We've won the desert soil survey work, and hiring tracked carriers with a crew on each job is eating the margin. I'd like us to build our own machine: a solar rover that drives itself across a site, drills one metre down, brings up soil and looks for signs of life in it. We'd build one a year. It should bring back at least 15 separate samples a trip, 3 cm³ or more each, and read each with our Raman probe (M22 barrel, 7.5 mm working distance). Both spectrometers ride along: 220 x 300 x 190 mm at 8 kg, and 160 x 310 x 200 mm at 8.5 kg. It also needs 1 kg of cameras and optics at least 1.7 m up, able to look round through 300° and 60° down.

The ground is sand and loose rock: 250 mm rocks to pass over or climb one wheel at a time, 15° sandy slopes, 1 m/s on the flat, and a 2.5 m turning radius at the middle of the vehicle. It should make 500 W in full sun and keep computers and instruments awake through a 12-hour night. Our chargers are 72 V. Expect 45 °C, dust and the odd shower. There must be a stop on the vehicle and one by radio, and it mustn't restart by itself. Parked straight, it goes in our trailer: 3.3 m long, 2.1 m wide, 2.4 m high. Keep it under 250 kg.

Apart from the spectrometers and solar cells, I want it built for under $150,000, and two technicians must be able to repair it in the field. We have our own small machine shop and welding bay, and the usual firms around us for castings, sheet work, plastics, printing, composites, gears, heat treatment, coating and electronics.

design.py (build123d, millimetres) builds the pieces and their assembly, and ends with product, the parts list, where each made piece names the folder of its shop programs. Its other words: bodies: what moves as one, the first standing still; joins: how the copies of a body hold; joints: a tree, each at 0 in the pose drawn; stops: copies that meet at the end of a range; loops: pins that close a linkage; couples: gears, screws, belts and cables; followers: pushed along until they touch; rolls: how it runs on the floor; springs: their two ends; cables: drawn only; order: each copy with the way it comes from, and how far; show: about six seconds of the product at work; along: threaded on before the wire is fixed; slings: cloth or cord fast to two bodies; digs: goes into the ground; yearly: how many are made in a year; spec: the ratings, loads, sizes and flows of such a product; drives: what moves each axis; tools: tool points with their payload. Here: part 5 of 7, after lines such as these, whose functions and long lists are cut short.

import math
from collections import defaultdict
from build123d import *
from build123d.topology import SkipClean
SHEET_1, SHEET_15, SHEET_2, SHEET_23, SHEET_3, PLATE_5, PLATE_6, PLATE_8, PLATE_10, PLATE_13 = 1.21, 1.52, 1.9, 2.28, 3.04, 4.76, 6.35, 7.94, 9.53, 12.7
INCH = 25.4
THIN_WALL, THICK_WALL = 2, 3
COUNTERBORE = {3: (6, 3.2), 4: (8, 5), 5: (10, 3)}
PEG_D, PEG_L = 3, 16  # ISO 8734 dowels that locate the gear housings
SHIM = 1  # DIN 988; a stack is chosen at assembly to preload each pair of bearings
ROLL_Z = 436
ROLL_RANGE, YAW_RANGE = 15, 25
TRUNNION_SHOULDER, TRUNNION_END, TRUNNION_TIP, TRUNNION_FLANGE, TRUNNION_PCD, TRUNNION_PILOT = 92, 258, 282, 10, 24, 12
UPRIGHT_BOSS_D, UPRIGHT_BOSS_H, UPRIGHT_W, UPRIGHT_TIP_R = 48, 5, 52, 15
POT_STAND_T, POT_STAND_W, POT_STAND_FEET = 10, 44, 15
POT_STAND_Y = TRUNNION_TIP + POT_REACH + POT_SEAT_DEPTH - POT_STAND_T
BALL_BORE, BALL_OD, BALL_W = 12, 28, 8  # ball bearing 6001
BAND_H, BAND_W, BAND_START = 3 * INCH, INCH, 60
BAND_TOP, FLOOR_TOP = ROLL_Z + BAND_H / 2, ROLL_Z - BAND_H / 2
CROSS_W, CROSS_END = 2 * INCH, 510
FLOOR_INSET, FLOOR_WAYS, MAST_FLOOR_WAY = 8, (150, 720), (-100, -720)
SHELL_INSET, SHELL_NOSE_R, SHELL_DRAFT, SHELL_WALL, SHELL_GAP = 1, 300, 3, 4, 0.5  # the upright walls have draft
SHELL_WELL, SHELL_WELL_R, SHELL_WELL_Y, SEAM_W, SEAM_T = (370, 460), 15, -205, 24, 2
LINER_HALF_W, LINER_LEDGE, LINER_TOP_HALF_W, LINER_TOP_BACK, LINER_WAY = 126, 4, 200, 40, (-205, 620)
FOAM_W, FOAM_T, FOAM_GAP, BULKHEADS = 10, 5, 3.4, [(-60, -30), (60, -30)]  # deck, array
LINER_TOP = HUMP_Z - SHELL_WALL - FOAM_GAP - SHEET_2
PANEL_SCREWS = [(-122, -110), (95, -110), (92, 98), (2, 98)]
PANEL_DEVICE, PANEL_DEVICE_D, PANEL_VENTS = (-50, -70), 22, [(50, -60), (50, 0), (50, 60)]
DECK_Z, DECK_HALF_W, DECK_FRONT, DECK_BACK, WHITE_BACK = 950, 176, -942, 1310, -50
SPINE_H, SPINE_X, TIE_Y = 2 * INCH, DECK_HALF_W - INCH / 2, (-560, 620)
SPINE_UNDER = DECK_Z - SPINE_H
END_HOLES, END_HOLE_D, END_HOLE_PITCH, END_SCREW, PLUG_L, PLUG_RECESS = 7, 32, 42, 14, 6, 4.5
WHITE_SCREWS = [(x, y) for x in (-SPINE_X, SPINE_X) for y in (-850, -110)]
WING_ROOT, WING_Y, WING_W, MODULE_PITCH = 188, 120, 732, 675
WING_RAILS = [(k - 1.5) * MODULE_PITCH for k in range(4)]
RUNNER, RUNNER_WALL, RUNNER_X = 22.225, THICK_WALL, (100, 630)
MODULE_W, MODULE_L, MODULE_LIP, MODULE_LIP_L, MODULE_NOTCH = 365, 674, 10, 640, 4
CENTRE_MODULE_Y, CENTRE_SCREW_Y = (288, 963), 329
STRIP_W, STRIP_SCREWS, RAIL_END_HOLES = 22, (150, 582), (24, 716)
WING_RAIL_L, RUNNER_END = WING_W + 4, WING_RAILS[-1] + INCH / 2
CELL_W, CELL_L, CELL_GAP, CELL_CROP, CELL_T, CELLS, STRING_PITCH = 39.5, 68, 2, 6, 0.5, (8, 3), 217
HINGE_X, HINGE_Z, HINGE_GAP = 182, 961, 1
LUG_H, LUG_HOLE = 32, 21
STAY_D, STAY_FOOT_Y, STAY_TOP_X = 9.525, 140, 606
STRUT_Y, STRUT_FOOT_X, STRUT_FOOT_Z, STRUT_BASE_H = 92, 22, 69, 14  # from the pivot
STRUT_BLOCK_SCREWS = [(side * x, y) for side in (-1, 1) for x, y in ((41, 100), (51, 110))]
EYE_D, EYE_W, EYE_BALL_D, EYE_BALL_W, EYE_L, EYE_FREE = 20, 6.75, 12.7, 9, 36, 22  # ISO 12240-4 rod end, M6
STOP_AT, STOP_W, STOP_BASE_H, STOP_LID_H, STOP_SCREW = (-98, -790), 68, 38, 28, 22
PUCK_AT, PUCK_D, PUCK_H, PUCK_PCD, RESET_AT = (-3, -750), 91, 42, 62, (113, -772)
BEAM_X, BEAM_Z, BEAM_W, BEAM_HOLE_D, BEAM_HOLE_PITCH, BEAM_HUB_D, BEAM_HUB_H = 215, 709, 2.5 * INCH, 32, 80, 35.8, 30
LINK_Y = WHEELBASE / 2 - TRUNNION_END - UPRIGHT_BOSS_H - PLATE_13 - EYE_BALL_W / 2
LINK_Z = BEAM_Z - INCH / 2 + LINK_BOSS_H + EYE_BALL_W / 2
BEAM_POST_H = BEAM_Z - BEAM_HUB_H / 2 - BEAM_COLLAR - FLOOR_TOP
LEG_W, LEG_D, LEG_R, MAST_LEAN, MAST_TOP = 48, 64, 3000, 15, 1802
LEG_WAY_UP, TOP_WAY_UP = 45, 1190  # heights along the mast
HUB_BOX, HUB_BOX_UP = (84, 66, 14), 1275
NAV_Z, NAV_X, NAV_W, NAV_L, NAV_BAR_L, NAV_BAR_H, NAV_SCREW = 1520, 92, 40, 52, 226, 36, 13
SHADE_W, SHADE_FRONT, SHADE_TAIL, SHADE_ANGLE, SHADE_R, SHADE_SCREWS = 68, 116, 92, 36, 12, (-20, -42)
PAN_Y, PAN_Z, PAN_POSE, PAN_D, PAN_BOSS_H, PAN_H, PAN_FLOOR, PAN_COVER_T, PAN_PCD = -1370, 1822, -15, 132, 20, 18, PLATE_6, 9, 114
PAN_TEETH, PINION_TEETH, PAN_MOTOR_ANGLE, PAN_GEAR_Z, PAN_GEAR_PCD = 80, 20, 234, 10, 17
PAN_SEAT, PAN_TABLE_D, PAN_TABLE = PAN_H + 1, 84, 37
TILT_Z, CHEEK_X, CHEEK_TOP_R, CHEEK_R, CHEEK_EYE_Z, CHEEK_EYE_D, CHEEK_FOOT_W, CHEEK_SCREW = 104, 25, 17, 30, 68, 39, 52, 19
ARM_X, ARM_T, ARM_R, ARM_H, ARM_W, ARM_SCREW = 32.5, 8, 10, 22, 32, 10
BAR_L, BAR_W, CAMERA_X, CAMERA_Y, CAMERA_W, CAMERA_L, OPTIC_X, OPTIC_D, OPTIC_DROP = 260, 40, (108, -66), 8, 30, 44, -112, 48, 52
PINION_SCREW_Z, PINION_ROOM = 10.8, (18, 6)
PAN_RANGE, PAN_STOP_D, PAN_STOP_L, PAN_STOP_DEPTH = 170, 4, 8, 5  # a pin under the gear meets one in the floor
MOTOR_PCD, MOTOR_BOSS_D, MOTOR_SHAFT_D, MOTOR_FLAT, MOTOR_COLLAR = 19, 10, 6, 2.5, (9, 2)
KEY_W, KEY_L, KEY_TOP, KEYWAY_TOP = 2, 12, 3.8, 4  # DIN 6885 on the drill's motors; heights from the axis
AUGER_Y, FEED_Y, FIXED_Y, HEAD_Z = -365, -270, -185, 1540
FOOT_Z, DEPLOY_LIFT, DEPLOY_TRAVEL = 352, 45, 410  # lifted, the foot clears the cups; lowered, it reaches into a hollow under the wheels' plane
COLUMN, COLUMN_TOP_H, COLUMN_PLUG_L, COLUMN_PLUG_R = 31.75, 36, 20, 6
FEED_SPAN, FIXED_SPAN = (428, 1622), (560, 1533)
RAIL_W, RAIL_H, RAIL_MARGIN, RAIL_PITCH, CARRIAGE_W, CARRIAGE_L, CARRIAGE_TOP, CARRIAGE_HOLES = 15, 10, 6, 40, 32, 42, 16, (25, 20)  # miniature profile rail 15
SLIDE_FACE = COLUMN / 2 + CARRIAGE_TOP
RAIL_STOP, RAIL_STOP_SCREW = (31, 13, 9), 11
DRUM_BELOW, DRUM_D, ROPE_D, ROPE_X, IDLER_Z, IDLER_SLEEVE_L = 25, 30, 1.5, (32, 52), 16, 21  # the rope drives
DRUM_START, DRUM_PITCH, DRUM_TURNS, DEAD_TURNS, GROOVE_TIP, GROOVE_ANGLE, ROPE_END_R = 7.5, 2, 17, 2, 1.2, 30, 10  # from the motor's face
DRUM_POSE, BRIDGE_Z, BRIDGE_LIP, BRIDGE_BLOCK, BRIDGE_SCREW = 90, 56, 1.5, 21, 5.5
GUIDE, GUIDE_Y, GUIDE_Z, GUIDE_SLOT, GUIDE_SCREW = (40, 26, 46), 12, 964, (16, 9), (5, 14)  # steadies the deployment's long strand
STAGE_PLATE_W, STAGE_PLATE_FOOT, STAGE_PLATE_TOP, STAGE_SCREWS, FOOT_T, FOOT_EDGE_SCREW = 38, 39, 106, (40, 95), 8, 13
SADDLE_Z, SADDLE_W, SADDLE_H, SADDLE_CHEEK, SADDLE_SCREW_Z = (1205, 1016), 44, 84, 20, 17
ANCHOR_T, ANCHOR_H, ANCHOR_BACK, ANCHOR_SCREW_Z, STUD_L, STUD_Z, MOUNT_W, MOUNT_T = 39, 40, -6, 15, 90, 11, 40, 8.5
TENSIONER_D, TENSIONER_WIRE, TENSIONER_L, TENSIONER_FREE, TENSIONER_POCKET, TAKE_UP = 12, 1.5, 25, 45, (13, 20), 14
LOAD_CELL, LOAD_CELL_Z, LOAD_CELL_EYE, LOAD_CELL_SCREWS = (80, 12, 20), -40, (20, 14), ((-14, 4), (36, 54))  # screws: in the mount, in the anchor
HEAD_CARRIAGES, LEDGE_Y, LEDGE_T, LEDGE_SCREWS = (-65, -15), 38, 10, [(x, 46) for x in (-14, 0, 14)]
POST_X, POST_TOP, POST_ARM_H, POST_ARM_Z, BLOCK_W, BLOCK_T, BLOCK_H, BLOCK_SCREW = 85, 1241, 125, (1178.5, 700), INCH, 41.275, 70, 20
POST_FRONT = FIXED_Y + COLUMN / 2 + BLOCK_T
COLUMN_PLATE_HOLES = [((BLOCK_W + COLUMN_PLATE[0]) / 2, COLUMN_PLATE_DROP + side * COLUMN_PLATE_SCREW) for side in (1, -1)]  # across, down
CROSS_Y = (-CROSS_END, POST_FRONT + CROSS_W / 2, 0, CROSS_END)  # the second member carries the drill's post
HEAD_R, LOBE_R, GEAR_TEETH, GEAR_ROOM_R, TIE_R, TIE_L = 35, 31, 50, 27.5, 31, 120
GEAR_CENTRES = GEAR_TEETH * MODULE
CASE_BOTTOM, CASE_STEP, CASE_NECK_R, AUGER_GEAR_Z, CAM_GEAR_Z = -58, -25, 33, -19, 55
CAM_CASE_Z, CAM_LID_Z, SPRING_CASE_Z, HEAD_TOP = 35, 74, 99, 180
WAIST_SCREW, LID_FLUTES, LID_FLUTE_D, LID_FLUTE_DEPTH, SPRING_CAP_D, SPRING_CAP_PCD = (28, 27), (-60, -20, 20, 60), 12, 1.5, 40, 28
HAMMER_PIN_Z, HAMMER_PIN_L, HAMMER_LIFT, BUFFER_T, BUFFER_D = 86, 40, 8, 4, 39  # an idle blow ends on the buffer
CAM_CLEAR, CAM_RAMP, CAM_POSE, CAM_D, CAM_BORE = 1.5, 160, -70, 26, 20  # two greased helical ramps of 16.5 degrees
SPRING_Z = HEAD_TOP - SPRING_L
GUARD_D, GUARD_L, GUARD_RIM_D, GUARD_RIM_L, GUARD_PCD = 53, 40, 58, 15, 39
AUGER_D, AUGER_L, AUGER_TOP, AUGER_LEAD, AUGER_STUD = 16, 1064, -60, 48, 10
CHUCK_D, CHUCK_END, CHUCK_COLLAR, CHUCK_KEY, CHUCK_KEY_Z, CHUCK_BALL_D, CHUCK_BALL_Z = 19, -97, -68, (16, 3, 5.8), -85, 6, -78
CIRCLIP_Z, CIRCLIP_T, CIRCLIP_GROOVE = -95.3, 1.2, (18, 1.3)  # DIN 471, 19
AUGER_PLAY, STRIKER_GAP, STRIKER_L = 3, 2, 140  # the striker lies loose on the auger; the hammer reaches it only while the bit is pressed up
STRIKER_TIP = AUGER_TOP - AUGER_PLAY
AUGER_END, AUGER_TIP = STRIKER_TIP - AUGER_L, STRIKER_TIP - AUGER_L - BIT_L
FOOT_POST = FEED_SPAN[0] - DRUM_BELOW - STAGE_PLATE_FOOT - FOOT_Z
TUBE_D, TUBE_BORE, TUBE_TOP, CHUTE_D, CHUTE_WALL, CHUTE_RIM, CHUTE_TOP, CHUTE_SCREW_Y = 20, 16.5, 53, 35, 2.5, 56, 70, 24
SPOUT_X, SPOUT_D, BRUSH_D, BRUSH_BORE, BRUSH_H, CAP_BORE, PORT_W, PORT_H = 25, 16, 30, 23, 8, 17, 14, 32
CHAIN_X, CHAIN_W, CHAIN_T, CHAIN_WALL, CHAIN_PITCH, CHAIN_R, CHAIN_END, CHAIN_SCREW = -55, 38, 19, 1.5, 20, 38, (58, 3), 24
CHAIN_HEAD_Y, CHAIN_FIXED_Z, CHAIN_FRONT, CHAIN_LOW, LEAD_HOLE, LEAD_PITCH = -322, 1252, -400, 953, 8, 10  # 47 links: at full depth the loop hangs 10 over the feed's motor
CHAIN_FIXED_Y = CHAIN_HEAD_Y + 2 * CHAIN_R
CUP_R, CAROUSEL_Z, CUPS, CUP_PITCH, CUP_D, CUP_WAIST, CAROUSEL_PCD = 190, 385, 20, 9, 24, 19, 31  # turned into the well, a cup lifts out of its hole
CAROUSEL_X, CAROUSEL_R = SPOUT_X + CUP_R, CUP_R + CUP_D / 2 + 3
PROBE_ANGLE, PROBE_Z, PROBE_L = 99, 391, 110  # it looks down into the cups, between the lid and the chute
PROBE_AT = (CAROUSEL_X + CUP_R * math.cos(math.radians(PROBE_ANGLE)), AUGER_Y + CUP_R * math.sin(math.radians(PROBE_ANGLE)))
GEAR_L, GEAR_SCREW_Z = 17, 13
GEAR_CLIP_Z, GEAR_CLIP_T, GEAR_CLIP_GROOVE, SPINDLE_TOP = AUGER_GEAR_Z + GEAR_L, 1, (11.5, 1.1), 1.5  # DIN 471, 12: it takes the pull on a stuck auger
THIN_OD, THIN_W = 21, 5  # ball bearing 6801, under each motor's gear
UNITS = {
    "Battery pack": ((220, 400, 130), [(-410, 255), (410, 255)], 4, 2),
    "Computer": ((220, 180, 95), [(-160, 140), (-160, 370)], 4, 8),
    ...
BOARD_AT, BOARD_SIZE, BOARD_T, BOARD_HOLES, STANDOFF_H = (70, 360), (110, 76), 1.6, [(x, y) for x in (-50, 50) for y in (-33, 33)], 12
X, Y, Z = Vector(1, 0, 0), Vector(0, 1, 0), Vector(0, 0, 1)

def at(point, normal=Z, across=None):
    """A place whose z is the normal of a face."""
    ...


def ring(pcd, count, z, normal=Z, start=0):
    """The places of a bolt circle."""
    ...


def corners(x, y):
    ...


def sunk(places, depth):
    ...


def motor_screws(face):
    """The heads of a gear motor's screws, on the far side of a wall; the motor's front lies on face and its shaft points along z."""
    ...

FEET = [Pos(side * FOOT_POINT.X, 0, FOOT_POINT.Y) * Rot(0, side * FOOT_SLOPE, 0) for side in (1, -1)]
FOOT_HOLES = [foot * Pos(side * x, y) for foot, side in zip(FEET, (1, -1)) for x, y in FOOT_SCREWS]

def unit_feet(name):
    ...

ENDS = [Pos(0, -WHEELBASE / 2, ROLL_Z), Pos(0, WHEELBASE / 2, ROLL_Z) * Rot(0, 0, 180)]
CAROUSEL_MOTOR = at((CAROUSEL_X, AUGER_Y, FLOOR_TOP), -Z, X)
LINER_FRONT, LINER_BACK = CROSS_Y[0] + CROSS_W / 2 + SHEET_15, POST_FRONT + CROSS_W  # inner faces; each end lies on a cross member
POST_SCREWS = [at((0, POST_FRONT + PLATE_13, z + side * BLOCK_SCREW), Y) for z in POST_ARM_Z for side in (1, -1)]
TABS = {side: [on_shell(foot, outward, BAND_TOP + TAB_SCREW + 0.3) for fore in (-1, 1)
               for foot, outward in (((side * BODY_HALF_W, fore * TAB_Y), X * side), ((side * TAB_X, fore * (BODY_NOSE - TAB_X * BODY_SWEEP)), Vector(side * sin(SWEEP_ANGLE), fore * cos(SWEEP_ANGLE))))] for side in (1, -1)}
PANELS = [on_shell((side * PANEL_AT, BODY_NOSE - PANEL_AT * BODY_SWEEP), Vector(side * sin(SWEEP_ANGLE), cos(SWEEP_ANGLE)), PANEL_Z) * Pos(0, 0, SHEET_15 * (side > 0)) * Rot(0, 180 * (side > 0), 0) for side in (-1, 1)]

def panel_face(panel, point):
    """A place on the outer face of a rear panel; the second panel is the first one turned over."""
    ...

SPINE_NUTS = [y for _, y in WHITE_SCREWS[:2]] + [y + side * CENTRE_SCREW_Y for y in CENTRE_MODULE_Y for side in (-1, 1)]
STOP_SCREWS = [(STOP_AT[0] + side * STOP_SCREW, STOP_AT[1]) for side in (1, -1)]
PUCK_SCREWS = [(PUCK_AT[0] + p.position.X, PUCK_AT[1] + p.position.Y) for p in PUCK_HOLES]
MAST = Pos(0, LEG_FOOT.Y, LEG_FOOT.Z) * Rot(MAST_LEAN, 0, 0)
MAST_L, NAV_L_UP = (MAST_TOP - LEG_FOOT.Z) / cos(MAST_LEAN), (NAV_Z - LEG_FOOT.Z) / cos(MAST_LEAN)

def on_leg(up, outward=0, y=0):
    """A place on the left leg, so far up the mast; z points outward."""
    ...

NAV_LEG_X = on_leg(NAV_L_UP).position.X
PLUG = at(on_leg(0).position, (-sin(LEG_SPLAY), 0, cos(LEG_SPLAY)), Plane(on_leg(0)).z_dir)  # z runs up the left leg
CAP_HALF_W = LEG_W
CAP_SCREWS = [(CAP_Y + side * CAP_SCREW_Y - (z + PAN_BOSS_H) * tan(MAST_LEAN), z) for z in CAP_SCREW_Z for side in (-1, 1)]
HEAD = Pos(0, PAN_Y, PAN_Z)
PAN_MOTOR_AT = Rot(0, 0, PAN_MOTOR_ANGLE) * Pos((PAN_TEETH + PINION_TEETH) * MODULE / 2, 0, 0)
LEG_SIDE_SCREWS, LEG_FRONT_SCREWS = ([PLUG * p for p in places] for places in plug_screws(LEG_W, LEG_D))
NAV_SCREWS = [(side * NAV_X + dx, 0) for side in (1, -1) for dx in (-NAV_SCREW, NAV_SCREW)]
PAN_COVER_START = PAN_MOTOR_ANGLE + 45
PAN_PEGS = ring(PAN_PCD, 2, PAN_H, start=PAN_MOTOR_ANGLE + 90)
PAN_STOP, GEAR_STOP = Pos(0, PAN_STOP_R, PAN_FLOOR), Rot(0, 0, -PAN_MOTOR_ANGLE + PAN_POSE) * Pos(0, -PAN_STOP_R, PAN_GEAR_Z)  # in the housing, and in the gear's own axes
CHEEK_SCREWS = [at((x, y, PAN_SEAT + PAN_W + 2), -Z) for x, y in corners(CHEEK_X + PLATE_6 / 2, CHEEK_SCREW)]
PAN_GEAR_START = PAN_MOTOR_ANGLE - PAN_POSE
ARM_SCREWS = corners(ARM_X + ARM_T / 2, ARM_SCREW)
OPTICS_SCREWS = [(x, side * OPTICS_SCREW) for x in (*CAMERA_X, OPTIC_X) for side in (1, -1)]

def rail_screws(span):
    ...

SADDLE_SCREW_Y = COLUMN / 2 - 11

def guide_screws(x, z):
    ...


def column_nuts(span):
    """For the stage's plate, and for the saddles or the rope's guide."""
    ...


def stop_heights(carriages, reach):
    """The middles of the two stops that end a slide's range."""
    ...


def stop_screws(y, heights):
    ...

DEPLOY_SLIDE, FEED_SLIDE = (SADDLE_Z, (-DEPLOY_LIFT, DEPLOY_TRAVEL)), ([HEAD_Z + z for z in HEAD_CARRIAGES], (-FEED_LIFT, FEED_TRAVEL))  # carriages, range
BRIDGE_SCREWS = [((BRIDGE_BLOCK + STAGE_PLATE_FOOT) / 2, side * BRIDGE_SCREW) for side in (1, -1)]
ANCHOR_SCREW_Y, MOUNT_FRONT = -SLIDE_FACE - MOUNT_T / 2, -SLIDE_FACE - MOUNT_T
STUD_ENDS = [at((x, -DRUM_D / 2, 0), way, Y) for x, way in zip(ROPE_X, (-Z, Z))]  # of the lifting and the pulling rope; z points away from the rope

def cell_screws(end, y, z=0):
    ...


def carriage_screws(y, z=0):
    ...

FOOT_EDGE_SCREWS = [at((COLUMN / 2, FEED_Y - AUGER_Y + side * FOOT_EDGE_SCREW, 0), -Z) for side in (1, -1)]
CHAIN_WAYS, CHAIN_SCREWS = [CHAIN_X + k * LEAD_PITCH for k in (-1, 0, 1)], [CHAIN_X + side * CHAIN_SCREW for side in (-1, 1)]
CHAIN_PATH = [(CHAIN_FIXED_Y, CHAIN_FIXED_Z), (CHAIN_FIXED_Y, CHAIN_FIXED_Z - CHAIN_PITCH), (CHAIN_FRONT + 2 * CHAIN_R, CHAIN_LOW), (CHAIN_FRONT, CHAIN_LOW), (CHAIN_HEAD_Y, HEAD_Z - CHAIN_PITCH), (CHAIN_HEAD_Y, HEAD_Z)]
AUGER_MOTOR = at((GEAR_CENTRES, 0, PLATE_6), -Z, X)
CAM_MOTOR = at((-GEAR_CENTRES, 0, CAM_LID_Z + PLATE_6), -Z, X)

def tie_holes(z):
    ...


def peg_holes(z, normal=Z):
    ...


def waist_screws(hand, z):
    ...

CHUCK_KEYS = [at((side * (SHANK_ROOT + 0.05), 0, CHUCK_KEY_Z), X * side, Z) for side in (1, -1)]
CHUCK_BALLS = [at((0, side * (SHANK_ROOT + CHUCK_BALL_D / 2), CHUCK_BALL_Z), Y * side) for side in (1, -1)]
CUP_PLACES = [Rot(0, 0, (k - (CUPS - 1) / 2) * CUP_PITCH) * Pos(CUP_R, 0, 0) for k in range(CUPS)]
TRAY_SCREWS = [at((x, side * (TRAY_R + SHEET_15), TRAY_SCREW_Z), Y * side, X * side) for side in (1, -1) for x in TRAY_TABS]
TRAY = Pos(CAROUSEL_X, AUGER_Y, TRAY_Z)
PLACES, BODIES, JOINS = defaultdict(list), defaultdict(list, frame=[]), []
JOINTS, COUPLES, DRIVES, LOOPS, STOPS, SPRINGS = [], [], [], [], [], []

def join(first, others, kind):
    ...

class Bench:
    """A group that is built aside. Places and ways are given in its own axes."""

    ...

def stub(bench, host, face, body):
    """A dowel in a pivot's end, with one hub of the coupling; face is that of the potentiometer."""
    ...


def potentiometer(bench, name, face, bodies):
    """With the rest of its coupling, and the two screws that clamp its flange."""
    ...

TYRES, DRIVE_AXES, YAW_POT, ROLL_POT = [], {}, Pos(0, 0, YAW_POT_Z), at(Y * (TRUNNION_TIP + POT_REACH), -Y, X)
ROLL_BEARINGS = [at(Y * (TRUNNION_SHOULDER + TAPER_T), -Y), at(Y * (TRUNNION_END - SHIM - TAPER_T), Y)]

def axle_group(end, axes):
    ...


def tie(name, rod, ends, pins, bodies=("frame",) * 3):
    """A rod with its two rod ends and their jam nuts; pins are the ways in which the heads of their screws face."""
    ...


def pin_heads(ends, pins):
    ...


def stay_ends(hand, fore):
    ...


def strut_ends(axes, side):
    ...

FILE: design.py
def frame_weldment():
    frame = Bench("frame weldment", "frame")
    bands, housings = [frame.put("Frame band", Pos(0, 0, ROLL_Z))], []
    members = [frame.put("Cross member" if y else "Centre member", Pos(0, y, ROLL_Z), Z, 100) for y in CROSS_Y]
    join(members[2], post := frame.put("Beam post", Pos(BEAM_X, 0, FLOOR_TOP), Z, 100), "weld")  # through both walls
    bands.append(frame.put("Frame band", Pos(0, 0, ROLL_Z) * Rot(0, 0, 180), Z, 100))
    for axes in ENDS:
        housings.append(frame.put("Roll housing", axes, Z, 100))
    floor = frame.put("Floor", Pos(0, 0, FLOOR_TOP), -Z)
    for band in bands:
        join(band, members + housings + [floor], "weld")  # TIG, in a fixture
    join(floor, members, "weld")
    join(floor, frame.several("Shell tab", sunk([TRAY * p for p in TRAY_SCREWS], SHEET_15), -Z), "weld")
    join(members[2], deck_posts := frame.several("Deck post", [Pos(side * SPINE_X, 0, FLOOR_TOP) for side in (1, -1)], Z, 100), "weld")  # through both walls
    join(members[1], drill_post := frame.put("Drill post", Pos(POST_X, POST_FRONT + CROSS_W / 2, BAND_TOP), Z), "weld")
    join(drill_post, frame.several("Post arm", [at((0, POST_FRONT, z), -Y, X) for z in POST_ARM_Z], -X), "weld")
    join(drill_post, frame.put("Post cap", Pos(POST_X, POST_FRONT + CROSS_W / 2, POST_TOP), Z), "weld")
    for band, hand in zip(bands, (1, -1)):
        join(band, frame.several("Shell tab", sunk(TABS[hand], SHELL_WALL), Z), "weld")
        join(band, frame.several("Stay lug", [at(stay_ends(hand, fore)[0] - X * hand * EYE_BALL_W / 2, X * hand, Y * hand) for fore in (1, -1)], X * hand), "weld")
    sides = frame.several("Well side", [at(X * x, X, Y) for x in (LINER_HALF_W, -LINER_HALF_W - SHEET_15)], Z, 100)
    ends = [frame.put(f"Well {name}", at(Y * y, -Y, X), Z, 100) for name, y in (("front", LINER_FRONT), ("back", LINER_BACK + SHEET_15))]
    top = frame.put("Well top", Pos(0, 0, LINER_TOP), Z, POST_TOP - LINER_TOP + 20)
    for end, member in zip(ends, members):
        join(end, [member, *sides], "weld")
    join(floor, sides, "weld")
    join(top, sides + ends + deck_posts, "weld")
    for side, hand in zip(sides, (1, -1)):
        frame.grommet("Well", side, [at((hand * (LINER_HALF_W + SHEET_15), *LINER_WAY), X * hand)])
    join(top, frame.put("Well seal", Pos(0, SHELL_WELL_Y, LINER_TOP + SHEET_2), Z, POST_TOP - LINER_TOP + 20), "glue")
    return frame, housings, post, ends[1]


BULKHEAD_PLACES = [Pos(*p, LINER_TOP + SHEET_2) for p in BULKHEADS]


def chassis(rover):
    frame, housings, post, well = frame_weldment()
    rover.take(frame)
    rover.nutted("Cable gland", "Gland nut", [Pos(*p, FLOOR_TOP) for p in (*corners(*FLOOR_WAYS), MAST_FLOOR_WAY)], SHEET_23)
    rover.nutted("Bulkhead socket", "Panel nut", BULKHEAD_PLACES, SHEET_2)
    join(post, pin := rover.put("Beam pin", Pos(BEAM_X, 0, FLOOR_TOP + BEAM_POST_H), Z), "press")
    beam = Bench("averaging spine", "averaging beam", Pos(BEAM_X, 0, BEAM_Z))
    bar = beam.put("Averaging beam")
    join(bar, hub := beam.put("Beam hub", Pos(0, 0, -BEAM_HUB_H / 2), Z), "weld")
    join(bar, beam.several("Link boss", [Pos(0, side * LINK_Y, -INCH / 2) for side in (1, -1)], Z), "weld")
    join(pin, [beam.bearing("Ball bearing", at(Z * side * BEAM_HUB_H / 2, Z * -side), hub, beam.body, "frame", Z * side) for side in (1, -1)], "press")
    beam.joint(beam.body, "frame", (0, 0, 0), Z)
    rover.take(beam, [Z * 60, X * 60, Z * 300])
    rover.put("Post washer", Pos(BEAM_X, 0, BEAM_Z + BEAM_HUB_H / 2), Z)
    rover.fasten("Button screw M5x12", [Pos(BEAM_X, 0, BEAM_Z + BEAM_HUB_H / 2 + 1.2)])
    for end, axes, housing in zip(("front", "rear"), ENDS, housings):
        nose, roll, link = Bench(end, "frame", axes), f"{end} roll", f"{end} link"
        nose.steps = rover.steps
        nose.put("Strut block", way=Z)
        nose.fasten("Cap screw M5x25", [Pos(*p, BAND_H / 2 + STRUT_BASE_H) for p in STRUT_BLOCK_SCREWS])
        join(housing, [nose.put("Pivot bearing outer ring", place, Plane(place).z_dir, 25) for place in ROLL_BEARINGS], "press")
        axle, trunnion = axle_group(end, axes)
        nose.take(axle, -Y, 250)
        nose.put("Pivot bearing inner ring", ROLL_BEARINGS[1], Y, 50, roll)
        upright = at(Y * TRUNNION_END, Y, Z)
        nose.put("Trunnion shim", upright * Pos(0, 0, -SHIM), Y, 40, roll)
        lever = nose.put("Upright", upright, Y, 40, roll)
        STOPS.extend({"joint": roll, "at": side * ROLL_RANGE, "between": [lever, housing]} for side in (1, -1))
        nose.fasten("Alloy screw M6x30", [upright * p for p in ring(TRUNNION_PCD, 4, UPRIGHT_BOSS_H + PLATE_13, start=45)], roll)
        stub(nose, trunnion, ROLL_POT, roll)
        nose.put("Pot stand", at(Y * POT_STAND_Y, Y, -X), Z, 100)
        nose.fasten("Button screw M4x8", [at((side * POT_STAND_FEET, POT_STAND_Y + POT_STAND_T / 2, -BAND_H / 2 - SHEET_23), -Z) for side in (1, -1)])
        potentiometer(nose, f"{end} roll sensor", ROLL_POT, ("frame", roll))
        inward = nose.way(Y)
        ends = [Vector(x, -inward.Y * LINK_Y, LINK_Z) for x in (0, BEAM_X)]
        rover.take(tie(link, "Averaging link", ends, (inward, Z), (roll, link, beam.body)), Z, 40)
        heads = pin_heads(ends, (inward, Z))
        rover.fasten("Alloy screw M6x20", heads[:1], roll)
        rover.fasten("Alloy screw M6x20", heads[1:], beam.body)
        rover.joint(link, roll, ends[0], X, "ball")
        LOOPS.append({"between": [link, beam.body], "at": ends[1], "axis": Z, "type": "ball"})
    return well


def equipment(rover):
    under = FLOOR_TOP - SHEET_23
    for name, (_, places, _, _) in UNITS.items():
        way = [Z * 180, X * 120, Z * 300] if abs(places[0][0] - BEAM_X) < BEAM_W / 2 else [Z * 250, X * -60, Z * 300] if name == "Drill controller" else Z  # under the beam, or the well's top
        rover.several(name, [Pos(*p, FLOOR_TOP) for p in places], way, 100)
        rover.fasten("Button screw M4x8", [at((x + dx, y + dy, under), -Z) for x, y in places for dx, dy in unit_feet(name)])
    holes = [Vector(BOARD_AT) + Vector(p) for p in BOARD_HOLES]
    rover.several("Standoff", [Pos(p + Z * FLOOR_TOP) for p in holes], Z)
    rover.fasten("Button screw M3x6", [at(p + Z * under, -Z) for p in holes])
    rover.put("Stop board", Pos(*BOARD_AT, FLOOR_TOP + STANDOFF_H), Z)
    rover.fasten("Button screw M3x6", [Pos(p + Z * (FLOOR_TOP + STANDOFF_H + BOARD_T)) for p in holes])


def gear_motor(bench, kind, face, body, shaft_body, turn=0, sink=COUNTERBORE[3][1]):
    """Screws a gear motor to the wall in front of its face."""
    names = [bench.copy(kind, face, body), bench.copy(f"{kind} shaft", face * Rot(0, 0, turn), shaft_body)]
    bench.step(names, -Plane(face).z_dir, 40)
    bench.fasten("Cap screw M3x8", sunk(motor_screws(face), sink), body)
    return names


BLOCK_PLACES = [at((0, POST_FRONT - FIXED_Y, z), Y, X) for z in POST_ARM_Z]


def stage(bench, kind, span, slide, carriages, reach):
    """A column with its rail, and the wire rope drive that moves the next body along it."""
    post = bench.put(f"{kind} column", Pos(0, 0, span[0]))
    drum, idler = f"{slide} drum", f"{slide} idler"
    if kind == "Fixed":
        for place in BLOCK_PLACES:
            join(bench.put("Column block", place, Y), [post, bench.put("Column plate", place, X)], "weld")
    else:
        join(post, bracket := bench.put("Chain bracket", Pos(0, 0, CHAIN_FIXED_Z), -X), "weld")
        join(bracket, bench.several("Lead bush", [Pos(x, CHAIN_FIXED_Y - FEED_Y, CHAIN_FIXED_Z + PLATE_10) for x in CHAIN_WAYS], Z, 20), "press")
    bench.rivet(4, post, [Pos(0, 0, span[0]) * p for p in column_nuts(span)])
    runners = [bench.copy(f"{kind} carriage", Pos(0, 0, z), slide) for z in carriages]
    bench.step([bench.copy(f"{kind} rail", Pos(0, 0, span[0])), *runners], -Y)
    heads = [at((0, -COLUMN / 2 - RAIL_H + 4.5, span[0] + z), -Y) for z in rail_screws(span)]
    covered = [p for p in heads if min(abs(p.position.Z - z) for z in carriages) < CARRIAGE_L / 2 + 5]
    bench.fasten("Cap screw M3x10", [p for p in heads if p not in covered])
    bench.fasten("Cap screw M3x10", covered)
    bench.steps[-1]["aside"] = {name: [0, 0, -reach[1]] for name in runners}
    heights = stop_heights(carriages, reach)
    stops = bench.several("Rail stop", [Pos(0, -COLUMN / 2, z) for z in heights], -Y)
    bench.fasten("Button screw M3x16", stop_screws(-COLUMN / 2 - RAIL_STOP[1], heights))
    STOPS.extend({"joint": slide, "at": end, "between": [runners[carriages.index(pick(carriages))], stop]} for end, pick, stop in zip(reach, (max, min), stops))
    bench.put("Column top", Pos(0, 0, span[1]), Z)
    bench.fasten("Button screw M4x12", [at((-COLUMN / 2, 0, span[1] - COLUMN_PLUG_L / 2), -X)])
    bench.step([bench.copy("Idler sleeve", at((COLUMN / 2, 0, span[1] + IDLER_Z), X)), bench.copy("Idler sheave", at((ROPE_X[0], 0, span[1] + IDLER_Z), X), idler)], X)
    bench.fasten("Alloy screw M6x30", [at((COLUMN / 2 + IDLER_SLEEVE_L, 0, span[1] + IDLER_Z), X)])
    face = at((COLUMN / 2, 0, span[0] - DRUM_BELOW), X, -Z)
    bench.put("Stage plate", face, X)
    bench.fasten("Button screw M4x16", [face * Pos(-z, 0, PLATE_6) for z in STAGE_SCREWS])
    motor = gear_motor(bench, "Stage motor", face, bench.body, drum, DRUM_POSE)
    winch = Bench(f"{slide} winch", bench.body, bench.axes * face)
    outer = winch.bearing("Ball bearing", Pos(0, 0, BRIDGE_Z - BALL_W), winch.put("Drum bridge"), bench.body, drum, Z)
    join(winch.put("Rope drum", Rot(0, 0, DRUM_POSE), -Z, body=drum), outer, "press")
    bench.take(winch, X, 30)
    bench.fasten("Cap screw M5x60", [face * Pos(*p, BRIDGE_Z) for p in BRIDGE_SCREWS])
    bench.joint(slide, bench.body, (0, -SLIDE_FACE, carriages[0]), -Z, "slide", range=list(reach))
    bench.joint(drum, bench.body, (face * Pos(0, 0, DRUM_START)).position, X)
    bench.joint(idler, bench.body, (ROPE_X[0], 0, span[1] + IDLER_Z), X)
    DRIVES.append({"joint": slide, "by": motor, "rated": 280, "peak": 400, "speed": 30, "brake": True})


def rope_anchor(bench, z, slide):
    """The rope from the idler carries the slide; the one from the drum pulls it down."""
    anchor = Bench(f"{slide} anchor", slide, bench.axes * Pos(0, 0, z))
    block = anchor.put("Rope anchor")
    floor = ANCHOR_H / 2 - TENSIONER_POCKET[1]
    for rope, end in zip(("lift", "pull"), STUD_ENDS):
        name, way = f"{slide} {rope} stud", Plane(end).z_dir
        seats = [end * Pos(0, 0, floor + length) for length in (0, TENSIONER_L)]
        stud = Bench(f"{name} group", name, anchor.axes * end)
        stud.put("Rope stud", Pos(0, 0, -STUD_Z))
        keeper, = stud.fasten("Nut M4", [at(Z * (-ANCHOR_H / 2 - TAKE_UP), -Z)])  # it keeps the spring in until the rope is on
        anchor.take(stud, -way, STUD_L)
        stop, spring = anchor.put("Stop sleeve", seats[0], way, 45, name), anchor.put("Rope spring", seats[0], way, 45)
        anchor.put("Stud washer", seats[1], way, 45, name)
        anchor.fasten("Lock nut M4", [seats[1] * Pos(0, 0, 1)], name)  # tightened until the washer is on the sleeve, and the ropes have 100 N
        anchor.joint(name, slide, end.position, way, "slide", range=[0, TAKE_UP], holds_by="load")  # the rope's pull
        STOPS.extend({"joint": name, "at": stroke, "between": [piece, block]} for stroke, piece in ((0, stop), (TAKE_UP, keeper)))
        SPRINGS.append({"copy": spring, "from": [slide, anchor.point(seats[0].position)], "to": [name, anchor.point(seats[1].position)]})
    if slide == "feed":
        anchor.put("Load cell", way=-Y)
        anchor.fasten("Alloy screw M5x20", cell_screws(1, MOUNT_FRONT - LOAD_CELL[1]))
        bench.take(anchor, -Y, 60)
        bench.fasten("Alloy screw M5x20", cell_screws(0, MOUNT_FRONT - LOAD_CELL[1], z), slide)
    else:
        bench.take(anchor, X, 30)
        bench.fasten("Alloy screw M4x50", [at((SADDLE_W / 2 + ANCHOR_T, ANCHOR_SCREW_Y, z + side * ANCHOR_SCREW_Z), X) for side in (1, -1)], slide)
    COUPLES.append({"follows": f"{slide} drum", "drive": slide, "ratio": math.degrees(2 / DRUM_D), "cable": True})


def motor_gear(bench, place, body):
    """Its set screw bears on the key."""
    gear = bench.put("Motor gear", place, -Z, 40, body)
    bench.fasten("Set screw M5x5", [place * at((KEY_TOP + 5, 0, GEAR_SCREW_Z), X)], body)
    return gear


def spindle_gear(bench, shaft, place, body, way):
    join(shaft, bench.put("Gear key", place, [Plane(place).x_dir * 4, way * 40], body=body), "press")
    return bench.put("Spindle gear", place, way, 40, body)


def drill_head():
    axes, mesh = Pos(0, AUGER_Y, HEAD_Z), 180 / GEAR_TEETH
    head = Bench("drill head", "feed", axes)
    case = head.put("Gear case")
    rings = [head.bearing("Ball bearing", Pos(0, 0, z), case, "feed", "auger", way) for z, way in ((AUGER_GEAR_Z - BALL_W, Z), (CASE_BOTTOM, -Z))]
    under = head.bearing("Gear bearing", Pos(GEAR_CENTRES, 0, AUGER_GEAR_Z - THIN_W), case, "feed", "auger motor", Z)
    join(spindle := head.put("Auger spindle", Rot(0, 0, 180), -Z, 70, "auger"), rings, "press")
    join(spindle, head.fasten("Chuck key", CHUCK_KEYS, "auger"), "press")
    auger = head.put("Auger", Pos(0, 0, AUGER_END), -Z, 50, "auger float")
    head.fasten("Chuck ball", CHUCK_BALLS, "auger")
    head.put("Chuck sleeve", way=-Z, travel=AUGER_L, body="auger")
    join(spindle, head.put("Circlip", Pos(0, 0, CIRCLIP_Z), -Z, AUGER_L, "auger"), "snap")
    wheel = spindle_gear(head, spindle, Pos(0, 0, AUGER_GEAR_Z) * Rot(0, 0, 180), "auger", Z)
    join(spindle, head.put("Gear circlip", Pos(0, 0, GEAR_CLIP_Z), Z, 20, "auger"), "snap")
    flange = Bench("head flange", "feed", axes)
    join(plate := flange.put("Head flange"), flange.several("Housing dowel", peg_holes((PLATE_6 - PEG_L) / 2), Z), "press")
    join(plate, flange.several("Lead bush", [Pos(x, CHAIN_HEAD_Y - AUGER_Y, PLATE_6) for x in CHAIN_WAYS], Z, 20), "press")
    motor = gear_motor(flange, "Auger motor", AUGER_MOTOR, "feed", "auger motor", -mesh)
    pinion = motor_gear(flange, Pos(GEAR_CENTRES, 0, AUGER_GEAR_Z) * Rot(0, 0, mesh), "auger motor")
    join(pinion, under, "press")
    head.take(flange, Z, 40)
    head.fasten("Cap screw M3x12", waist_screws(1, PLATE_6))
    head.put("Head spacer", way=Z)
    head.joint("auger", "feed", (0, 0, 0), Z)
    head.joint("auger motor", "feed", AUGER_MOTOR.position, Z)
    head.joint("auger float", "auger", (0, 0, CHUCK_KEY_Z), Z, "slide", range=[0, STRIKER_GAP], holds_by="load")
    COUPLES.append({"follows": "auger motor", "drive": "auger", "ratio": -1, "between": [pinion, wheel]})
    DRIVES.append({"joint": "auger", "by": motor, "rated": 4, "peak": 6, "speed": 1080})

    cam_case = head.put("Cam case", way=Z)
    seat_ring = head.bearing("Ball bearing", Pos(0, 0, CAM_GEAR_Z - BALL_W), cam_case, "feed", "percussion", Z)
    under = head.bearing("Gear bearing", Pos(-GEAR_CENTRES, 0, CAM_GEAR_Z - THIN_W), cam_case, "feed", "hammer motor", Z)
    cam = Bench("cam", "percussion", axes * Rot(0, 0, CAM_POSE))
    lobe = cam.put("Hammer cam")
    wheel = spindle_gear(cam, lobe, Pos(0, 0, CAM_GEAR_Z), "percussion", -Z)
    join(lobe, [wheel, seat_ring], "press")
    head.take(cam, Z, 40)
    join(head.put("Striker", Pos(0, 0, STRIKER_TIP), Z, STRIKER_L + 30, "auger float"), auger, "rests")
    lid = Bench("cam lid", "feed", axes)
    join(lid.put("Cam lid"), [lid.put("Housing dowel", place, way) for z, way in ((CAM_LID_Z - PEG_L / 2, -Z), (SPRING_CASE_Z + 5 - PEG_L, Z)) for place in peg_holes(z)], "press")
    motor = gear_motor(lid, "Hammer motor", CAM_MOTOR, "feed", "hammer motor", CAM_POSE - mesh)
    pinion = motor_gear(lid, Pos(-GEAR_CENTRES, 0, CAM_GEAR_Z) * Rot(0, 0, mesh - CAM_POSE), "hammer motor")
    join(pinion, under, "press")
    head.take(lid, Z, 50)
    head.fasten("Cap screw M3x30", waist_screws(-1, SPRING_CASE_Z))
    hammer = Bench("hammer group", "hammer", axes)
    weight = hammer.put("Hammer")
    STOPS.append({"joint": "hammer", "at": 0, "between": [weight, hammer.put("Hammer buffer", Pos(0, 0, SPRING_CASE_Z), -Z, body="feed")]})
    join(weight, hammer.put("Hammer pin", at((0, -HAMMER_PIN_L / 2, HAMMER_PIN_Z), Y), Y), "press")
    head.take(hammer, Z, 40)
    head.put("Spring case", way=Z, travel=90)
    head.fasten(f"Tie rod M3x{TIE_L}", tie_holes(TIE_L - 10))
    head.fasten("Lock nut M3", tie_holes(SPRING_CASE_Z + 5))
    head.put("Hammer spring", Pos(0, 0, SPRING_Z), Z, body="hammer")
    head.put("Spring cap", Pos(0, 0, HEAD_TOP), Z)
    head.fasten("Cap screw M3x12", ring(SPRING_CAP_PCD, 4, HEAD_TOP + SHEET_3))  # long enough to draw the spring down
    head.put("Chuck guard", way=-Z, travel=AUGER_L + 10)
    head.fasten("Cap screw M3x8", ring(GUARD_PCD, 3, CASE_BOTTOM - 3, -Z))
    bit = Bench("bit", "auger float", axes * Pos(0, 0, AUGER_TIP))
    join(bit.put("Sampling bit"), bit.put("Carbide tip", way=-Z, travel=20), "braze")
    head.take(bit, -Z, 20)
    head.joint("percussion", "feed", (0, 0, CAM_GEAR_Z), Z)
    head.joint("hammer motor", "feed", CAM_MOTOR.position, Z)
    head.joint("hammer", "feed", (0, 0, SPRING_Z), Z, "slide", range=[0, HAMMER_LIFT])
    COUPLES.append({"follows": "hammer motor", "drive": "percussion", "ratio": -1, "between": [pinion, wheel]})
    DRIVES.append({"joint": "percussion", "by": motor, "rated": 1.5, "peak": 2.5, "speed": 2880})
    return head


def drill_foot(axes):
    foot = Bench("drill foot", "deploy", axes)
    join(foot.put("Drill foot"), foot.put("Auger tube", way=Z), "press")
    foot.put("Sample chute", way=Z)
    foot.put("Auger brush", Pos(0, 0, CHUTE_TOP - BRUSH_H), Z)
    foot.put("Brush cap", Pos(0, 0, CHUTE_TOP), Z)
    foot.fasten("Cap screw M4x70", [Pos(0, side * CHUTE_SCREW_Y, CHUTE_TOP + SHEET_15) for side in (1, -1)])
    return foot

def drill_rig(rover, well):
    fixed = Bench("drill", "frame", Pos(0, FIXED_Y, 0))
    stage(fixed, "Fixed", FIXED_SPAN, "deploy", *DEPLOY_SLIDE)
    fixed.put("Antenna plate", Pos(0, 0, FIXED_SPAN[1] + COLUMN_TOP_H), Z)
    fixed.put("Antenna", Pos(0, 0, FIXED_SPAN[1] + COLUMN_TOP_H + PLATE_5), Z)
    fixed.put("Rope guide", Pos(0, 0, GUIDE_Z), X)
    fixed.fasten("Alloy screw M4x50", guide_screws(COLUMN / 2 + GUIDE[0], GUIDE_Z))
    fixed.several("Saddle", [Pos(0, 0, z) for z in SADDLE_Z], -Y, body="deploy")
    fixed.fasten("Cap screw M3x12", [p for z in SADDLE_Z for p in carriage_screws(-SLIDE_FACE - MOUNT_T, z)], "deploy")
    rope_anchor(fixed, SADDLE_Z[0], "deploy")

    feed = Bench("feed stage", "deploy", Pos(0, FEED_Y, 0))
    stage(feed, "Feed", FEED_SPAN, "feed", *FEED_SLIDE)
    feed.put("Head mount", Pos(0, 0, HEAD_Z), -Y, body="feed")
    feed.fasten("Cap screw M3x12", [p for z in HEAD_CARRIAGES for p in carriage_screws(-SLIDE_FACE - MOUNT_T, HEAD_Z + z)], "feed")
    rope_anchor(feed, HEAD_Z + LOAD_CELL_Z, "feed")
    feed.take(drill_head(), -Y, 80)
    feed.fasten("Cap screw M4x16", [Pos(x, AUGER_Y - FEED_Y + y, HEAD_Z + PLATE_6 + LEDGE_T) for x, y in LEDGE_SCREWS], "feed")
    sole = Pos(0, AUGER_Y - FEED_Y, FOOT_Z)
    feed.take(drill_foot(feed.axes * sole), -Z, CHUTE_TOP + 10)
    feed.fasten("Button screw M5x16", sunk([sole * p for p in FOOT_EDGE_SCREWS], FOOT_POST - 5))
    feed.put("Energy chain", Pos(CHAIN_X, -FEED_Y, 0), -X)
    for (y, z), body in ((CHAIN_PATH[0], "deploy"), (CHAIN_PATH[-1], "feed")):
        feed.fasten("Button screw M3x8", [at((x, y - FEED_Y, z - CHAIN_END[1]), -Z) for x in CHAIN_SCREWS], body)
    fixed.take(feed, -Y, 60)
    fixed.fasten("Button screw M4x16", [at((side * SADDLE_W / 2, FEED_Y - FIXED_Y + SADDLE_SCREW_Y, z + dz), X * side) for side in (1, -1) for z in SADDLE_Z for dz in (-SADDLE_SCREW_Z, SADDLE_SCREW_Z)], "deploy")
    rover.take(fixed, [Y * -10, Z * 1000])
    rover.fasten("Cap screw M6x25", POST_SCREWS)
    rover.fasten("Button screw M6x16", [fixed.axes * place * at((*p, -PLATE_5), -Z) for place in BLOCK_PLACES for p in COLUMN_PLATE_HOLES])
    join(well, rover.several("Well plug", [at((0, LINER_BACK + SHEET_15, p.position.Z), Y) for p in POST_SCREWS[2:]], Y, 20), "press")

    motor = [rover.copy("Stage motor", CAROUSEL_MOTOR), rover.copy("Stage motor shaft", CAROUSEL_MOTOR, "carousel")]
    beside_beam = [Z * 40, X * 90, Z * 500]
    rover.step(motor, beside_beam)
    rover.fasten("Button screw M3x8", sunk(motor_screws(CAROUSEL_MOTOR), PLATE_6 - SHEET_23))
    probe = Bench("probe", "frame", Pos(*PROBE_AT, 0))
    probe.put("Raman probe", Pos(0, 0, PROBE_Z))
    probe.put("Panel nut", Pos(0, 0, FLOOR_TOP), -Z)
    rover.take(probe, beside_beam)
    rover.fasten("Panel nut", [at((*PROBE_AT, FLOOR_TOP - SHEET_23), -Z)])
    join("Floor-1", rover.put("Cup lid", Pos(CAROUSEL_X, AUGER_Y, FLOOR_TOP - SHEET_23), -Z), "glue")
    carousel = Bench("carousel group", "carousel", Pos(CAROUSEL_X, AUGER_Y, CAROUSEL_Z))
    disc = carousel.put("Carousel disc")
    carousel.put("Carousel hub", way=Z)
    carousel.fasten("Button screw M3x6", ring(CAROUSEL_PCD, 3, 0, -Z, 60))
    join(disc, carousel.several("Sample cup", CUP_PLACES, Z), "rests")
    rover.take(carousel, -Z, 40)
    rover.fasten("Set screw M4x8", [carousel.axes * at((KEY_TOP + 8, 0, -4.5), X)], "carousel")
    rover.put("Cup tray", TRAY, -Z)
    rover.fasten("Button screw M4x6", [TRAY * p for p in TRAY_SCREWS])
    carousel.joint("carousel", "frame", (0, 0, 0), Z, after={"deploy": -DEPLOY_LIFT})
    DRIVES.append({"joint": "carousel", "by": motor, "rated": 4.5, "peak": 6.5, "speed": 60, "brake": True})


def shell_group(hand):
    panel, name = PANELS[hand > 0], "Left" if hand > 0 else "Right"
    shell = Bench(f"{name.lower()} shell group", "frame")
    half = shell.put(f"{name} shell")
    join(half, shell.fasten("Threaded insert", sunk([panel_face(panel, p) for p in PANEL_SCREWS], SHEET_15)), "press")
    if hand < 0:
        join(half, [shell.put(f"{end} seam strip", way=[Vector(0, fore * -20, -20), X * 40]) for end, fore in (("Front", -1), ("Rear", 1))], "glue")
    return shell


def hatch(rover, panel, device):
    """Behind the rear panels lie the fuses, and the plugs are reached."""
    cover = Bench(f"{device.lower()} panel", "frame")
    sheet, inside = cover.put("Rear panel", panel), panel_face(panel, PANEL_VENTS[1]) * Pos(0, 0, -SHEET_15)
    join(sheet, cover.put("Filter mat", inside, -Plane(inside).z_dir, 20), "glue")
    cover.nutted(device, "Panel nut", [face := panel_face(panel, PANEL_DEVICE)], SHEET_15)
    rover.take(cover, Plane(face).z_dir, 60)
    rover.fasten("Button screw M4x6", [panel_face(panel, p) for p in PANEL_SCREWS])


def module(bench, kind, place):
    """A panel with its three strings of cells."""
    panel = bench.put(kind, place, Z)
    join(panel, bench.several("Cell string", [place * Pos(0, k * STRING_PITCH, SHEET_1) for k in (-1, 0, 1)], Z), "glue")  # silicone adhesive


WINGS = [Pos(WING_ROOT, WING_Y, DECK_Z), Pos(-WING_ROOT, WING_Y, DECK_Z) * Rot(0, 0, 180)]


def hinge_place(y):
    """On a wing's axes, with z along the pin."""
    return at((HINGE_X - WING_ROOT, y, HINGE_Z - DECK_Z), -Y, X)


def deck_group():
    deck = Bench("deck", "frame")
    rails = [deck.put("Spine rail", Pos(SPINE_X, 0, DECK_Z - SPINE_H / 2))]
    ties = deck.several("Spine tie", [Pos(0, y, DECK_Z - INCH / 2) for y in TIE_Y], -X)
    rails.append(deck.put("Spine rail", Pos(-SPINE_X, 0, DECK_Z - SPINE_H / 2), -X))
    for rail, side, wing in zip(rails, (1, -1), WINGS):
        join(rail, ties, "weld")
        join(rail, deck.several("Hinge leaf", [wing * hinge_place(y - INCH - HINGE_GAP) for y in WING_RAILS], X * side), "weld")
        lugs = [at(strut_ends(axes, side * fore)[1] + Y * fore * EYE_BALL_W / 2, Y * -fore, X * -fore) for axes, fore in zip(ENDS, (1, -1))]
        join(rail, deck.several("Stay lug", lugs, -Z), "weld")
        for y, way in ((DECK_FRONT, -Y), (DECK_BACK, Y)):
            join(rail, deck.put("Spine plug", at(Vector(side * SPINE_X, y, DECK_Z - SPINE_H / 2) - way * PLUG_RECESS, way, X), way), "weld")
    for rail, side in zip(rails, (1, -1)):
        deck.rivet(4, rail, [Pos(side * SPINE_X, y, DECK_Z) for y in SPINE_NUTS])
    for y, way in ((DECK_FRONT, -Y), (DECK_BACK, Y)):
        face = at((0, y, DECK_Z - SPINE_H / 2), way, X)
        deck.put("Spine end", face, way)
        deck.fasten("Button screw M4x16", [face * Pos(*p, SHEET_3) for p in corners(SPINE_X, END_SCREW)])
    return deck


def white_deck():
    top = Bench("white deck group", "frame", Pos(0, 0, DECK_Z))
    top.put("White deck")
    top.step([top.copy(piece, Pos(*STOP_AT, SHEET_3 + z)) for piece, z in (("Stop base", 0), ("Stop lid", STOP_BASE_H), ("Stop button", STOP_BASE_H + STOP_LID_H))], Z)
    top.put("Satellite puck", Pos(*PUCK_AT, SHEET_3), Z)
    top.fasten("Button screw M4x8", [at((*p, 0), -Z) for p in STOP_SCREWS + PUCK_SCREWS])
    top.nutted("Reset button", "Button nut", [Pos(*RESET_AT, SHEET_3)], SHEET_3)
    return top


def wing_group(name, axes):
    wing = Bench(name, "frame", axes)
    runners = [wing.put("Wing runner", Pos(RUNNER_X[0], 0, -INCH - RUNNER / 2))]
    rails = wing.several("Wing rail", [Pos(0, y, -INCH / 2) for y in WING_RAILS], Z)
    runners.append(wing.put("Wing runner", Pos(RUNNER_X[1], 0, -INCH - RUNNER / 2), -Z))
    for rail, y in zip(rails, WING_RAILS):
        join(rail, runners + [wing.put("Hinge leaf", hinge_place(y) * Rot(0, 180, 0), -X)], "weld")
        join(rail, wing.put("Rail cap", at((WING_RAIL_L, y, -INCH / 2), X, Y), X, 20), "weld")
    for runner, x in zip(runners, RUNNER_X):
        join(runner, [wing.put("Runner cap", at((x, end * RUNNER_END, -INCH - RUNNER / 2), Y * end, X), Y * end, 20) for end in (1, -1)], "weld")
    for rail, y in zip(rails[1:3], WING_RAILS[1:3]):
        join(rail, wing.put("Stay lug", at((STAY_TOP_X - WING_ROOT - EYE_BALL_W / 2, y, -INCH - LUG_HOLE), X, -Y), -Z), "weld")
    for rail, y in zip(rails, WING_RAILS):
        wing.rivet(4, rail, [Pos(x, y, 0) for x in STRIP_SCREWS])
    for x in (MODULE_W / 2, WING_W - MODULE_W / 2):
        for k in (-1, 0, 1):
            module(wing, "Wing panel", Pos(x, k * MODULE_PITCH, 0))
    wing.several("Clamp strip", [Pos(0, y, SHEET_1) for y in WING_RAILS], Z)
    wing.fasten("Button screw M4x16", [Pos(x, y, SHEET_1 + SHEET_2) for x in STRIP_SCREWS for y in WING_RAILS])
    return wing


def array(rover):
    rover.take(deck_group(), Z, 1250)
    rover.fasten("Button screw M6x16", [Pos(side * SPINE_X, 0, SPINE_UNDER + THIN_WALL) for side in (1, -1)])
    for axes, pin in zip(ENDS, (-Y, Y)):
        for side in (1, -1):
            ends = strut_ends(axes, side)
            rover.take(tie(f"strut {len(PLACES['Deck strut']) + 1}", "Deck strut", ends, (pin, pin)), [pin * 14, Z * 9, pin * 450])
            rover.fasten("Ring screw M6x16", pin_heads(ends, (pin, pin)))
    for hand in (1, -1):
        rover.take(shell_group(hand), [X * hand * 200, Z * 600])
        rover.fasten("Black screw M4x8", TABS[hand])
    rover.take(white_deck(), Z, 1150)
    rover.fasten("Button screw M4x16", [Pos(*p, DECK_Z + SHEET_3) for p in WHITE_SCREWS])
    rover.several("Bulkhead plug", BULKHEAD_PLACES, Z, 20)
    for y in CENTRE_MODULE_Y:
        module(rover, "Centre panel", Pos(0, y, DECK_Z))
        rover.fasten("Button screw M4x12", [Pos(dx, y + dy, DECK_Z + SHEET_1) for dx, dy in corners(SPINE_X, CENTRE_SCREW_Y)])
    for name, axes, hand in zip(("left wing", "right wing"), WINGS, (1, -1)):
        rover.take(wing_group(name, axes), X * hand, 60)
        rover.several("Washer M5", [axes * hinge_place(y - INCH / 2) for y in WING_RAILS], Z, 20)
        rover.fasten("Cap screw M5x60", [axes * hinge_place(y - 1.5 * INCH - HINGE_GAP) for y in WING_RAILS])
        rover.fasten("Lock nut M5", [axes * hinge_place(y + INCH / 2) * Rot(180, 0, 0) for y in WING_RAILS])
        for fore in (1, -1):
            ends, pins = stay_ends(hand, fore), (X * hand,) * 2
            rover.take(tie(f"stay {len(PLACES['Wing stay']) + 1}", "Wing stay", ends, pins), X * hand, 30)
            rover.fasten("Ring screw M6x16", pin_heads(ends, pins)[:1])
            rover.fasten("Cap screw M6x16", pin_heads(ends, pins)[1:])


PAN = HEAD * Rot(0, 0, PAN_POSE)
BAR = Pos(0, 0, TILT_Z + ARM_H)


def camera_head():
    turret = Bench("pan turret", "pan", PAN)
    spindle = turret.put("Pan spindle")
    faces = [at((side * CHEEK_X, 0, TILT_Z), X * side, -Z) for side in (-1, 1)]
    for face in faces:
        cheek = Bench(f"cheek {len(PLACES['Tilt cheek']) + 1}", "pan", PAN)
        cheek.put("Tilt cheek", face)
        if face is faces[0]:
            actuator = gear_motor(cheek, "Tilt motor", face, "pan", "tilt")
        else:
            cheek.put("Tilt pin", face, -X)
            cheek.fasten("Cap screw M3x8", sunk(motor_screws(face), COUNTERBORE[3][1]))
        turret.take(cheek, Z, 30)
    turret.fasten("Cap screw M3x12", sunk(CHEEK_SCREWS, COUNTERBORE[3][1]))
    cover = Bench("pan cover", "front yaw", HEAD)
    join(spindle, cover.bearing("Pan bearing", Pos(0, 0, PAN_SEAT), cover.put("Pan cover"), "front yaw", "pan", Z), "press")
    turret.take(cover, -Z, 30)
    wheel = turret.put("Pan gear", Rot(0, 0, PAN_GEAR_START), -Z)
    join(wheel, moving := turret.put("Stop pin", Rot(0, 0, PAN_GEAR_START) * GEAR_STOP * Pos(0, 0, PAN_STOP_DEPTH - PAN_STOP_L), -Z), "press")
    turret.fasten("Cap screw M3x16", ring(PAN_GEAR_PCD, 3, PAN_GEAR_Z, -Z, PAN_GEAR_START))

    head = Bench("camera head", "front yaw", HEAD)
    housing = head.put("Pan housing")
    fixed = head.put("Stop pin", PAN_STOP * Pos(0, 0, -PAN_STOP_DEPTH), Z)
    join(housing, [fixed, *head.several("Housing dowel", sunk(PAN_PEGS, PEG_L - PAN_COVER_T), Z)], "press")
    STOPS.extend({"joint": "pan", "at": side * PAN_RANGE - PAN_POSE, "between": [moving, fixed]} for side in (1, -1))
    motor = gear_motor(head, "Pan motor", PAN_MOTOR_AT, "front yaw", "pan motor", 180 / PINION_TEETH)
    meshed = PAN_MOTOR_AT * Pos(0, 0, PAN_GEAR_Z - 1) * Rot(0, 0, 180 / PINION_TEETH)
    pinion = head.put("Pan pinion", meshed, Z, body="pan motor")
    head.fasten("Set screw M3x5", [meshed * at((MOTOR_FLAT + 5, 0, PINION_SCREW_Z), X)], "pan motor")
    head.take(turret, Z, 30)
    head.fasten("Cap screw M3x12", sunk(ring(PAN_PCD, 4, PAN_H + PAN_COVER_T, start=PAN_COVER_START), COUNTERBORE[3][1]))

    optics = Bench("optics", "tilt", PAN)
    optics.steps = head.steps
    for face in faces:
        optics.put("Tilt arm", face * Pos(0, 0, ARM_X - CHEEK_X), Plane(face).z_dir, 30)
    optics.fasten("Set screw M4x8", [faces[0] * at((MOTOR_FLAT + 8, 0, ARM_X - CHEEK_X + ARM_T / 2), X)])
    optics.put("Camera bar", BAR, Z)
    optics.several("Head camera", [BAR * at((x, CAMERA_Y, -CAMERA_W / 2), -Y, X) for x in CAMERA_X], -Y, 100)
    optics.put("Fore optic", BAR * at((OPTIC_X, 0, -OPTIC_DROP), -Y, X), -Y, 100)
    optics.fasten("Button screw M3x12", [BAR * Pos(*p, PLATE_6) for p in ARM_SCREWS])
    optics.fasten("Button screw M3x10", [BAR * Pos(*p, PLATE_6) for p in OPTICS_SCREWS])
    head.joint("pan", "front yaw", (0, 0, PAN_SEAT), Z, range=[-PAN_RANGE - PAN_POSE, PAN_RANGE - PAN_POSE])
    head.joint("pan motor", "front yaw", PAN_MOTOR_AT.position, Z)
    optics.joint("tilt", "pan", (0, 0, TILT_Z), X, range=[-30, 70])
    COUPLES.append({"follows": "pan motor", "drive": "pan", "ratio": -PAN_TEETH / PINION_TEETH, "between": [pinion, wheel]})
    DRIVES.extend([{"joint": "pan", "by": motor, "rated": 3, "peak": 5, "speed": 60}, {"joint": "tilt", "by": actuator, "rated": 2, "peak": 3.3, "speed": 60}])
    return head


NAV = MAST * at((0, LEG_D / 2, NAV_L_UP), -Y, X)
HUB_BOX_AT = MAST * at((0, LEG_D / 2, HUB_BOX_UP), Y, X)


def handed(place, hand):
    """A place on the left leg, or its like on the right one."""
    point, normal, across = (Vector(hand * v.X, v.Y, v.Z) for v in (place.position, Plane(place).z_dir, Plane(place).x_dir))
    return at(point, normal, across * hand)


def mast_group():
    mast = Bench("mast", "front yaw")
    over = lambda y: MAST * Pos(0, y, 0) * Rot(0, 0, 180) * Pos(0, -y, 0)  # a flat plate, turned over for the other leg
    fronts = [mast.put("Leg front", MAST), mast.put("Leg front", over((SHEET_3 - LEG_D) / 2), -X)]
    strips = [[mast.put(f"{hand} {side} strip", MAST, Y, 100) for side in ("inner", "outer")] for hand in ("Left", "Right")]
    backs = [mast.put("Leg back", place, Y, 100) for place in (MAST, over((LEG_D - SHEET_3) / 2))]
    for front, back, sides, foot, name, hand in zip(fronts, backs, strips, (FEET[0], FEET[1] * Pos(0, 0, PLATE_8) * Rot(0, 180, 0)), ("Left", "Right"), (1, -1)):
        axes, shoe = MAST * handed(PLUG, hand), Bench(f"{name.lower()} mast foot", "front yaw")
        join(plate := shoe.put("Mast foot", ENDS[0] * foot), shoe.put(f"{name} leg plug", axes, Z), "weld")
        mast.take(shoe, -Plane(axes).z_dir, 70)
        mast.fasten("Button screw M4x10", [MAST * handed(p, hand) for p in LEG_SIDE_SCREWS + LEG_FRONT_SCREWS])
        join(front, sides, "weld")  # TIG, outside corners
        join(back, sides, "weld")
        join(plate, [front, back, *sides], "weld")
    join(*fronts, "weld")
    join(*backs, "weld")
    for back, sides, hand in zip(backs, strips, (1, -1)):
        mast.rivet(5, back, [NAV * at((hand * NAV_LEG_X, 0, 0), -Z)])
        mast.rivet(4, back, [HUB_BOX_AT * Pos(hand * LEG_W / 2, 0, 0)])
        mast.rivet(4, sides[1], [HEAD * at((hand * CAP_HALF_W, *p), X * hand) for p in CAP_SCREWS[2:]])
    for host, place in ((strips[1][0], on_leg(LEG_WAY_UP, -LEG_W / 2) * Rot(180, 0, 0)), (backs[1], at(on_leg(TOP_WAY_UP, y=LEG_D / 2).position, Y))):
        mast.grommet("Wall", host, [MAST * handed(place, -1)])
    rearward = -Plane(NAV).z_dir
    mast.put("Navigation bar", NAV, rearward)
    mast.fasten("Button screw M5x20", [NAV * at((side * NAV_LEG_X, 0, -PLATE_5), -Z) for side in (1, -1)])
    mast.several("Navigation camera", [NAV * Pos(side * NAV_X, 0, 0) for side in (1, -1)], -rearward)
    mast.fasten("Button screw M4x10", [NAV * at((*p, -PLATE_5), -Z) for p in NAV_SCREWS])
    shades = [MAST * Pos(side * NAV_X, LEG_D / 2 + PLATE_5, NAV_L_UP + NAV_W / 2) for side in (1, -1)]
    mast.several("Sunshade", shades, Plane(MAST).z_dir)
    mast.fasten("Button screw M3x6", [shade * Pos(0, y, SHEET_15) for shade in shades for y in SHADE_SCREWS])
    mast.put("Camera hub", HUB_BOX_AT, rearward)
    mast.fasten("Button screw M4x25", [HUB_BOX_AT * Pos(side * LEG_W / 2, 0, HUB_BOX[2]) for side in (1, -1)])
    mast.take(camera_head(), -Y, 120)
    for side in (1, -1):
        mast.put("Cap plate", HEAD * at((side * CAP_HALF_W - SHEET_3 * (side < 0), 0, 0), X, Y), X * side)
        heads = [HEAD * at((side * (CAP_HALF_W + SHEET_3), *p), X * side) for p in CAP_SCREWS]
        mast.fasten("Button screw M4x10", heads[:2])
        mast.fasten("Button screw M4x16", heads[2:])
    return mast


rover = Bench("rover", "frame")
well_back = chassis(rover)
equipment(rover)
drill_rig(rover, well_back)
array(rover)
rover.take(mast_group(), Z, 100)
rover.fasten("Button screw M6x20", [ENDS[0] * hole * Pos(0, 0, PLATE_8) for hole in FOOT_HOLES], "front yaw")
hatch(rover, PANELS[0], "Main switch")
hatch(rover, PANELS[1], "Charge socket")
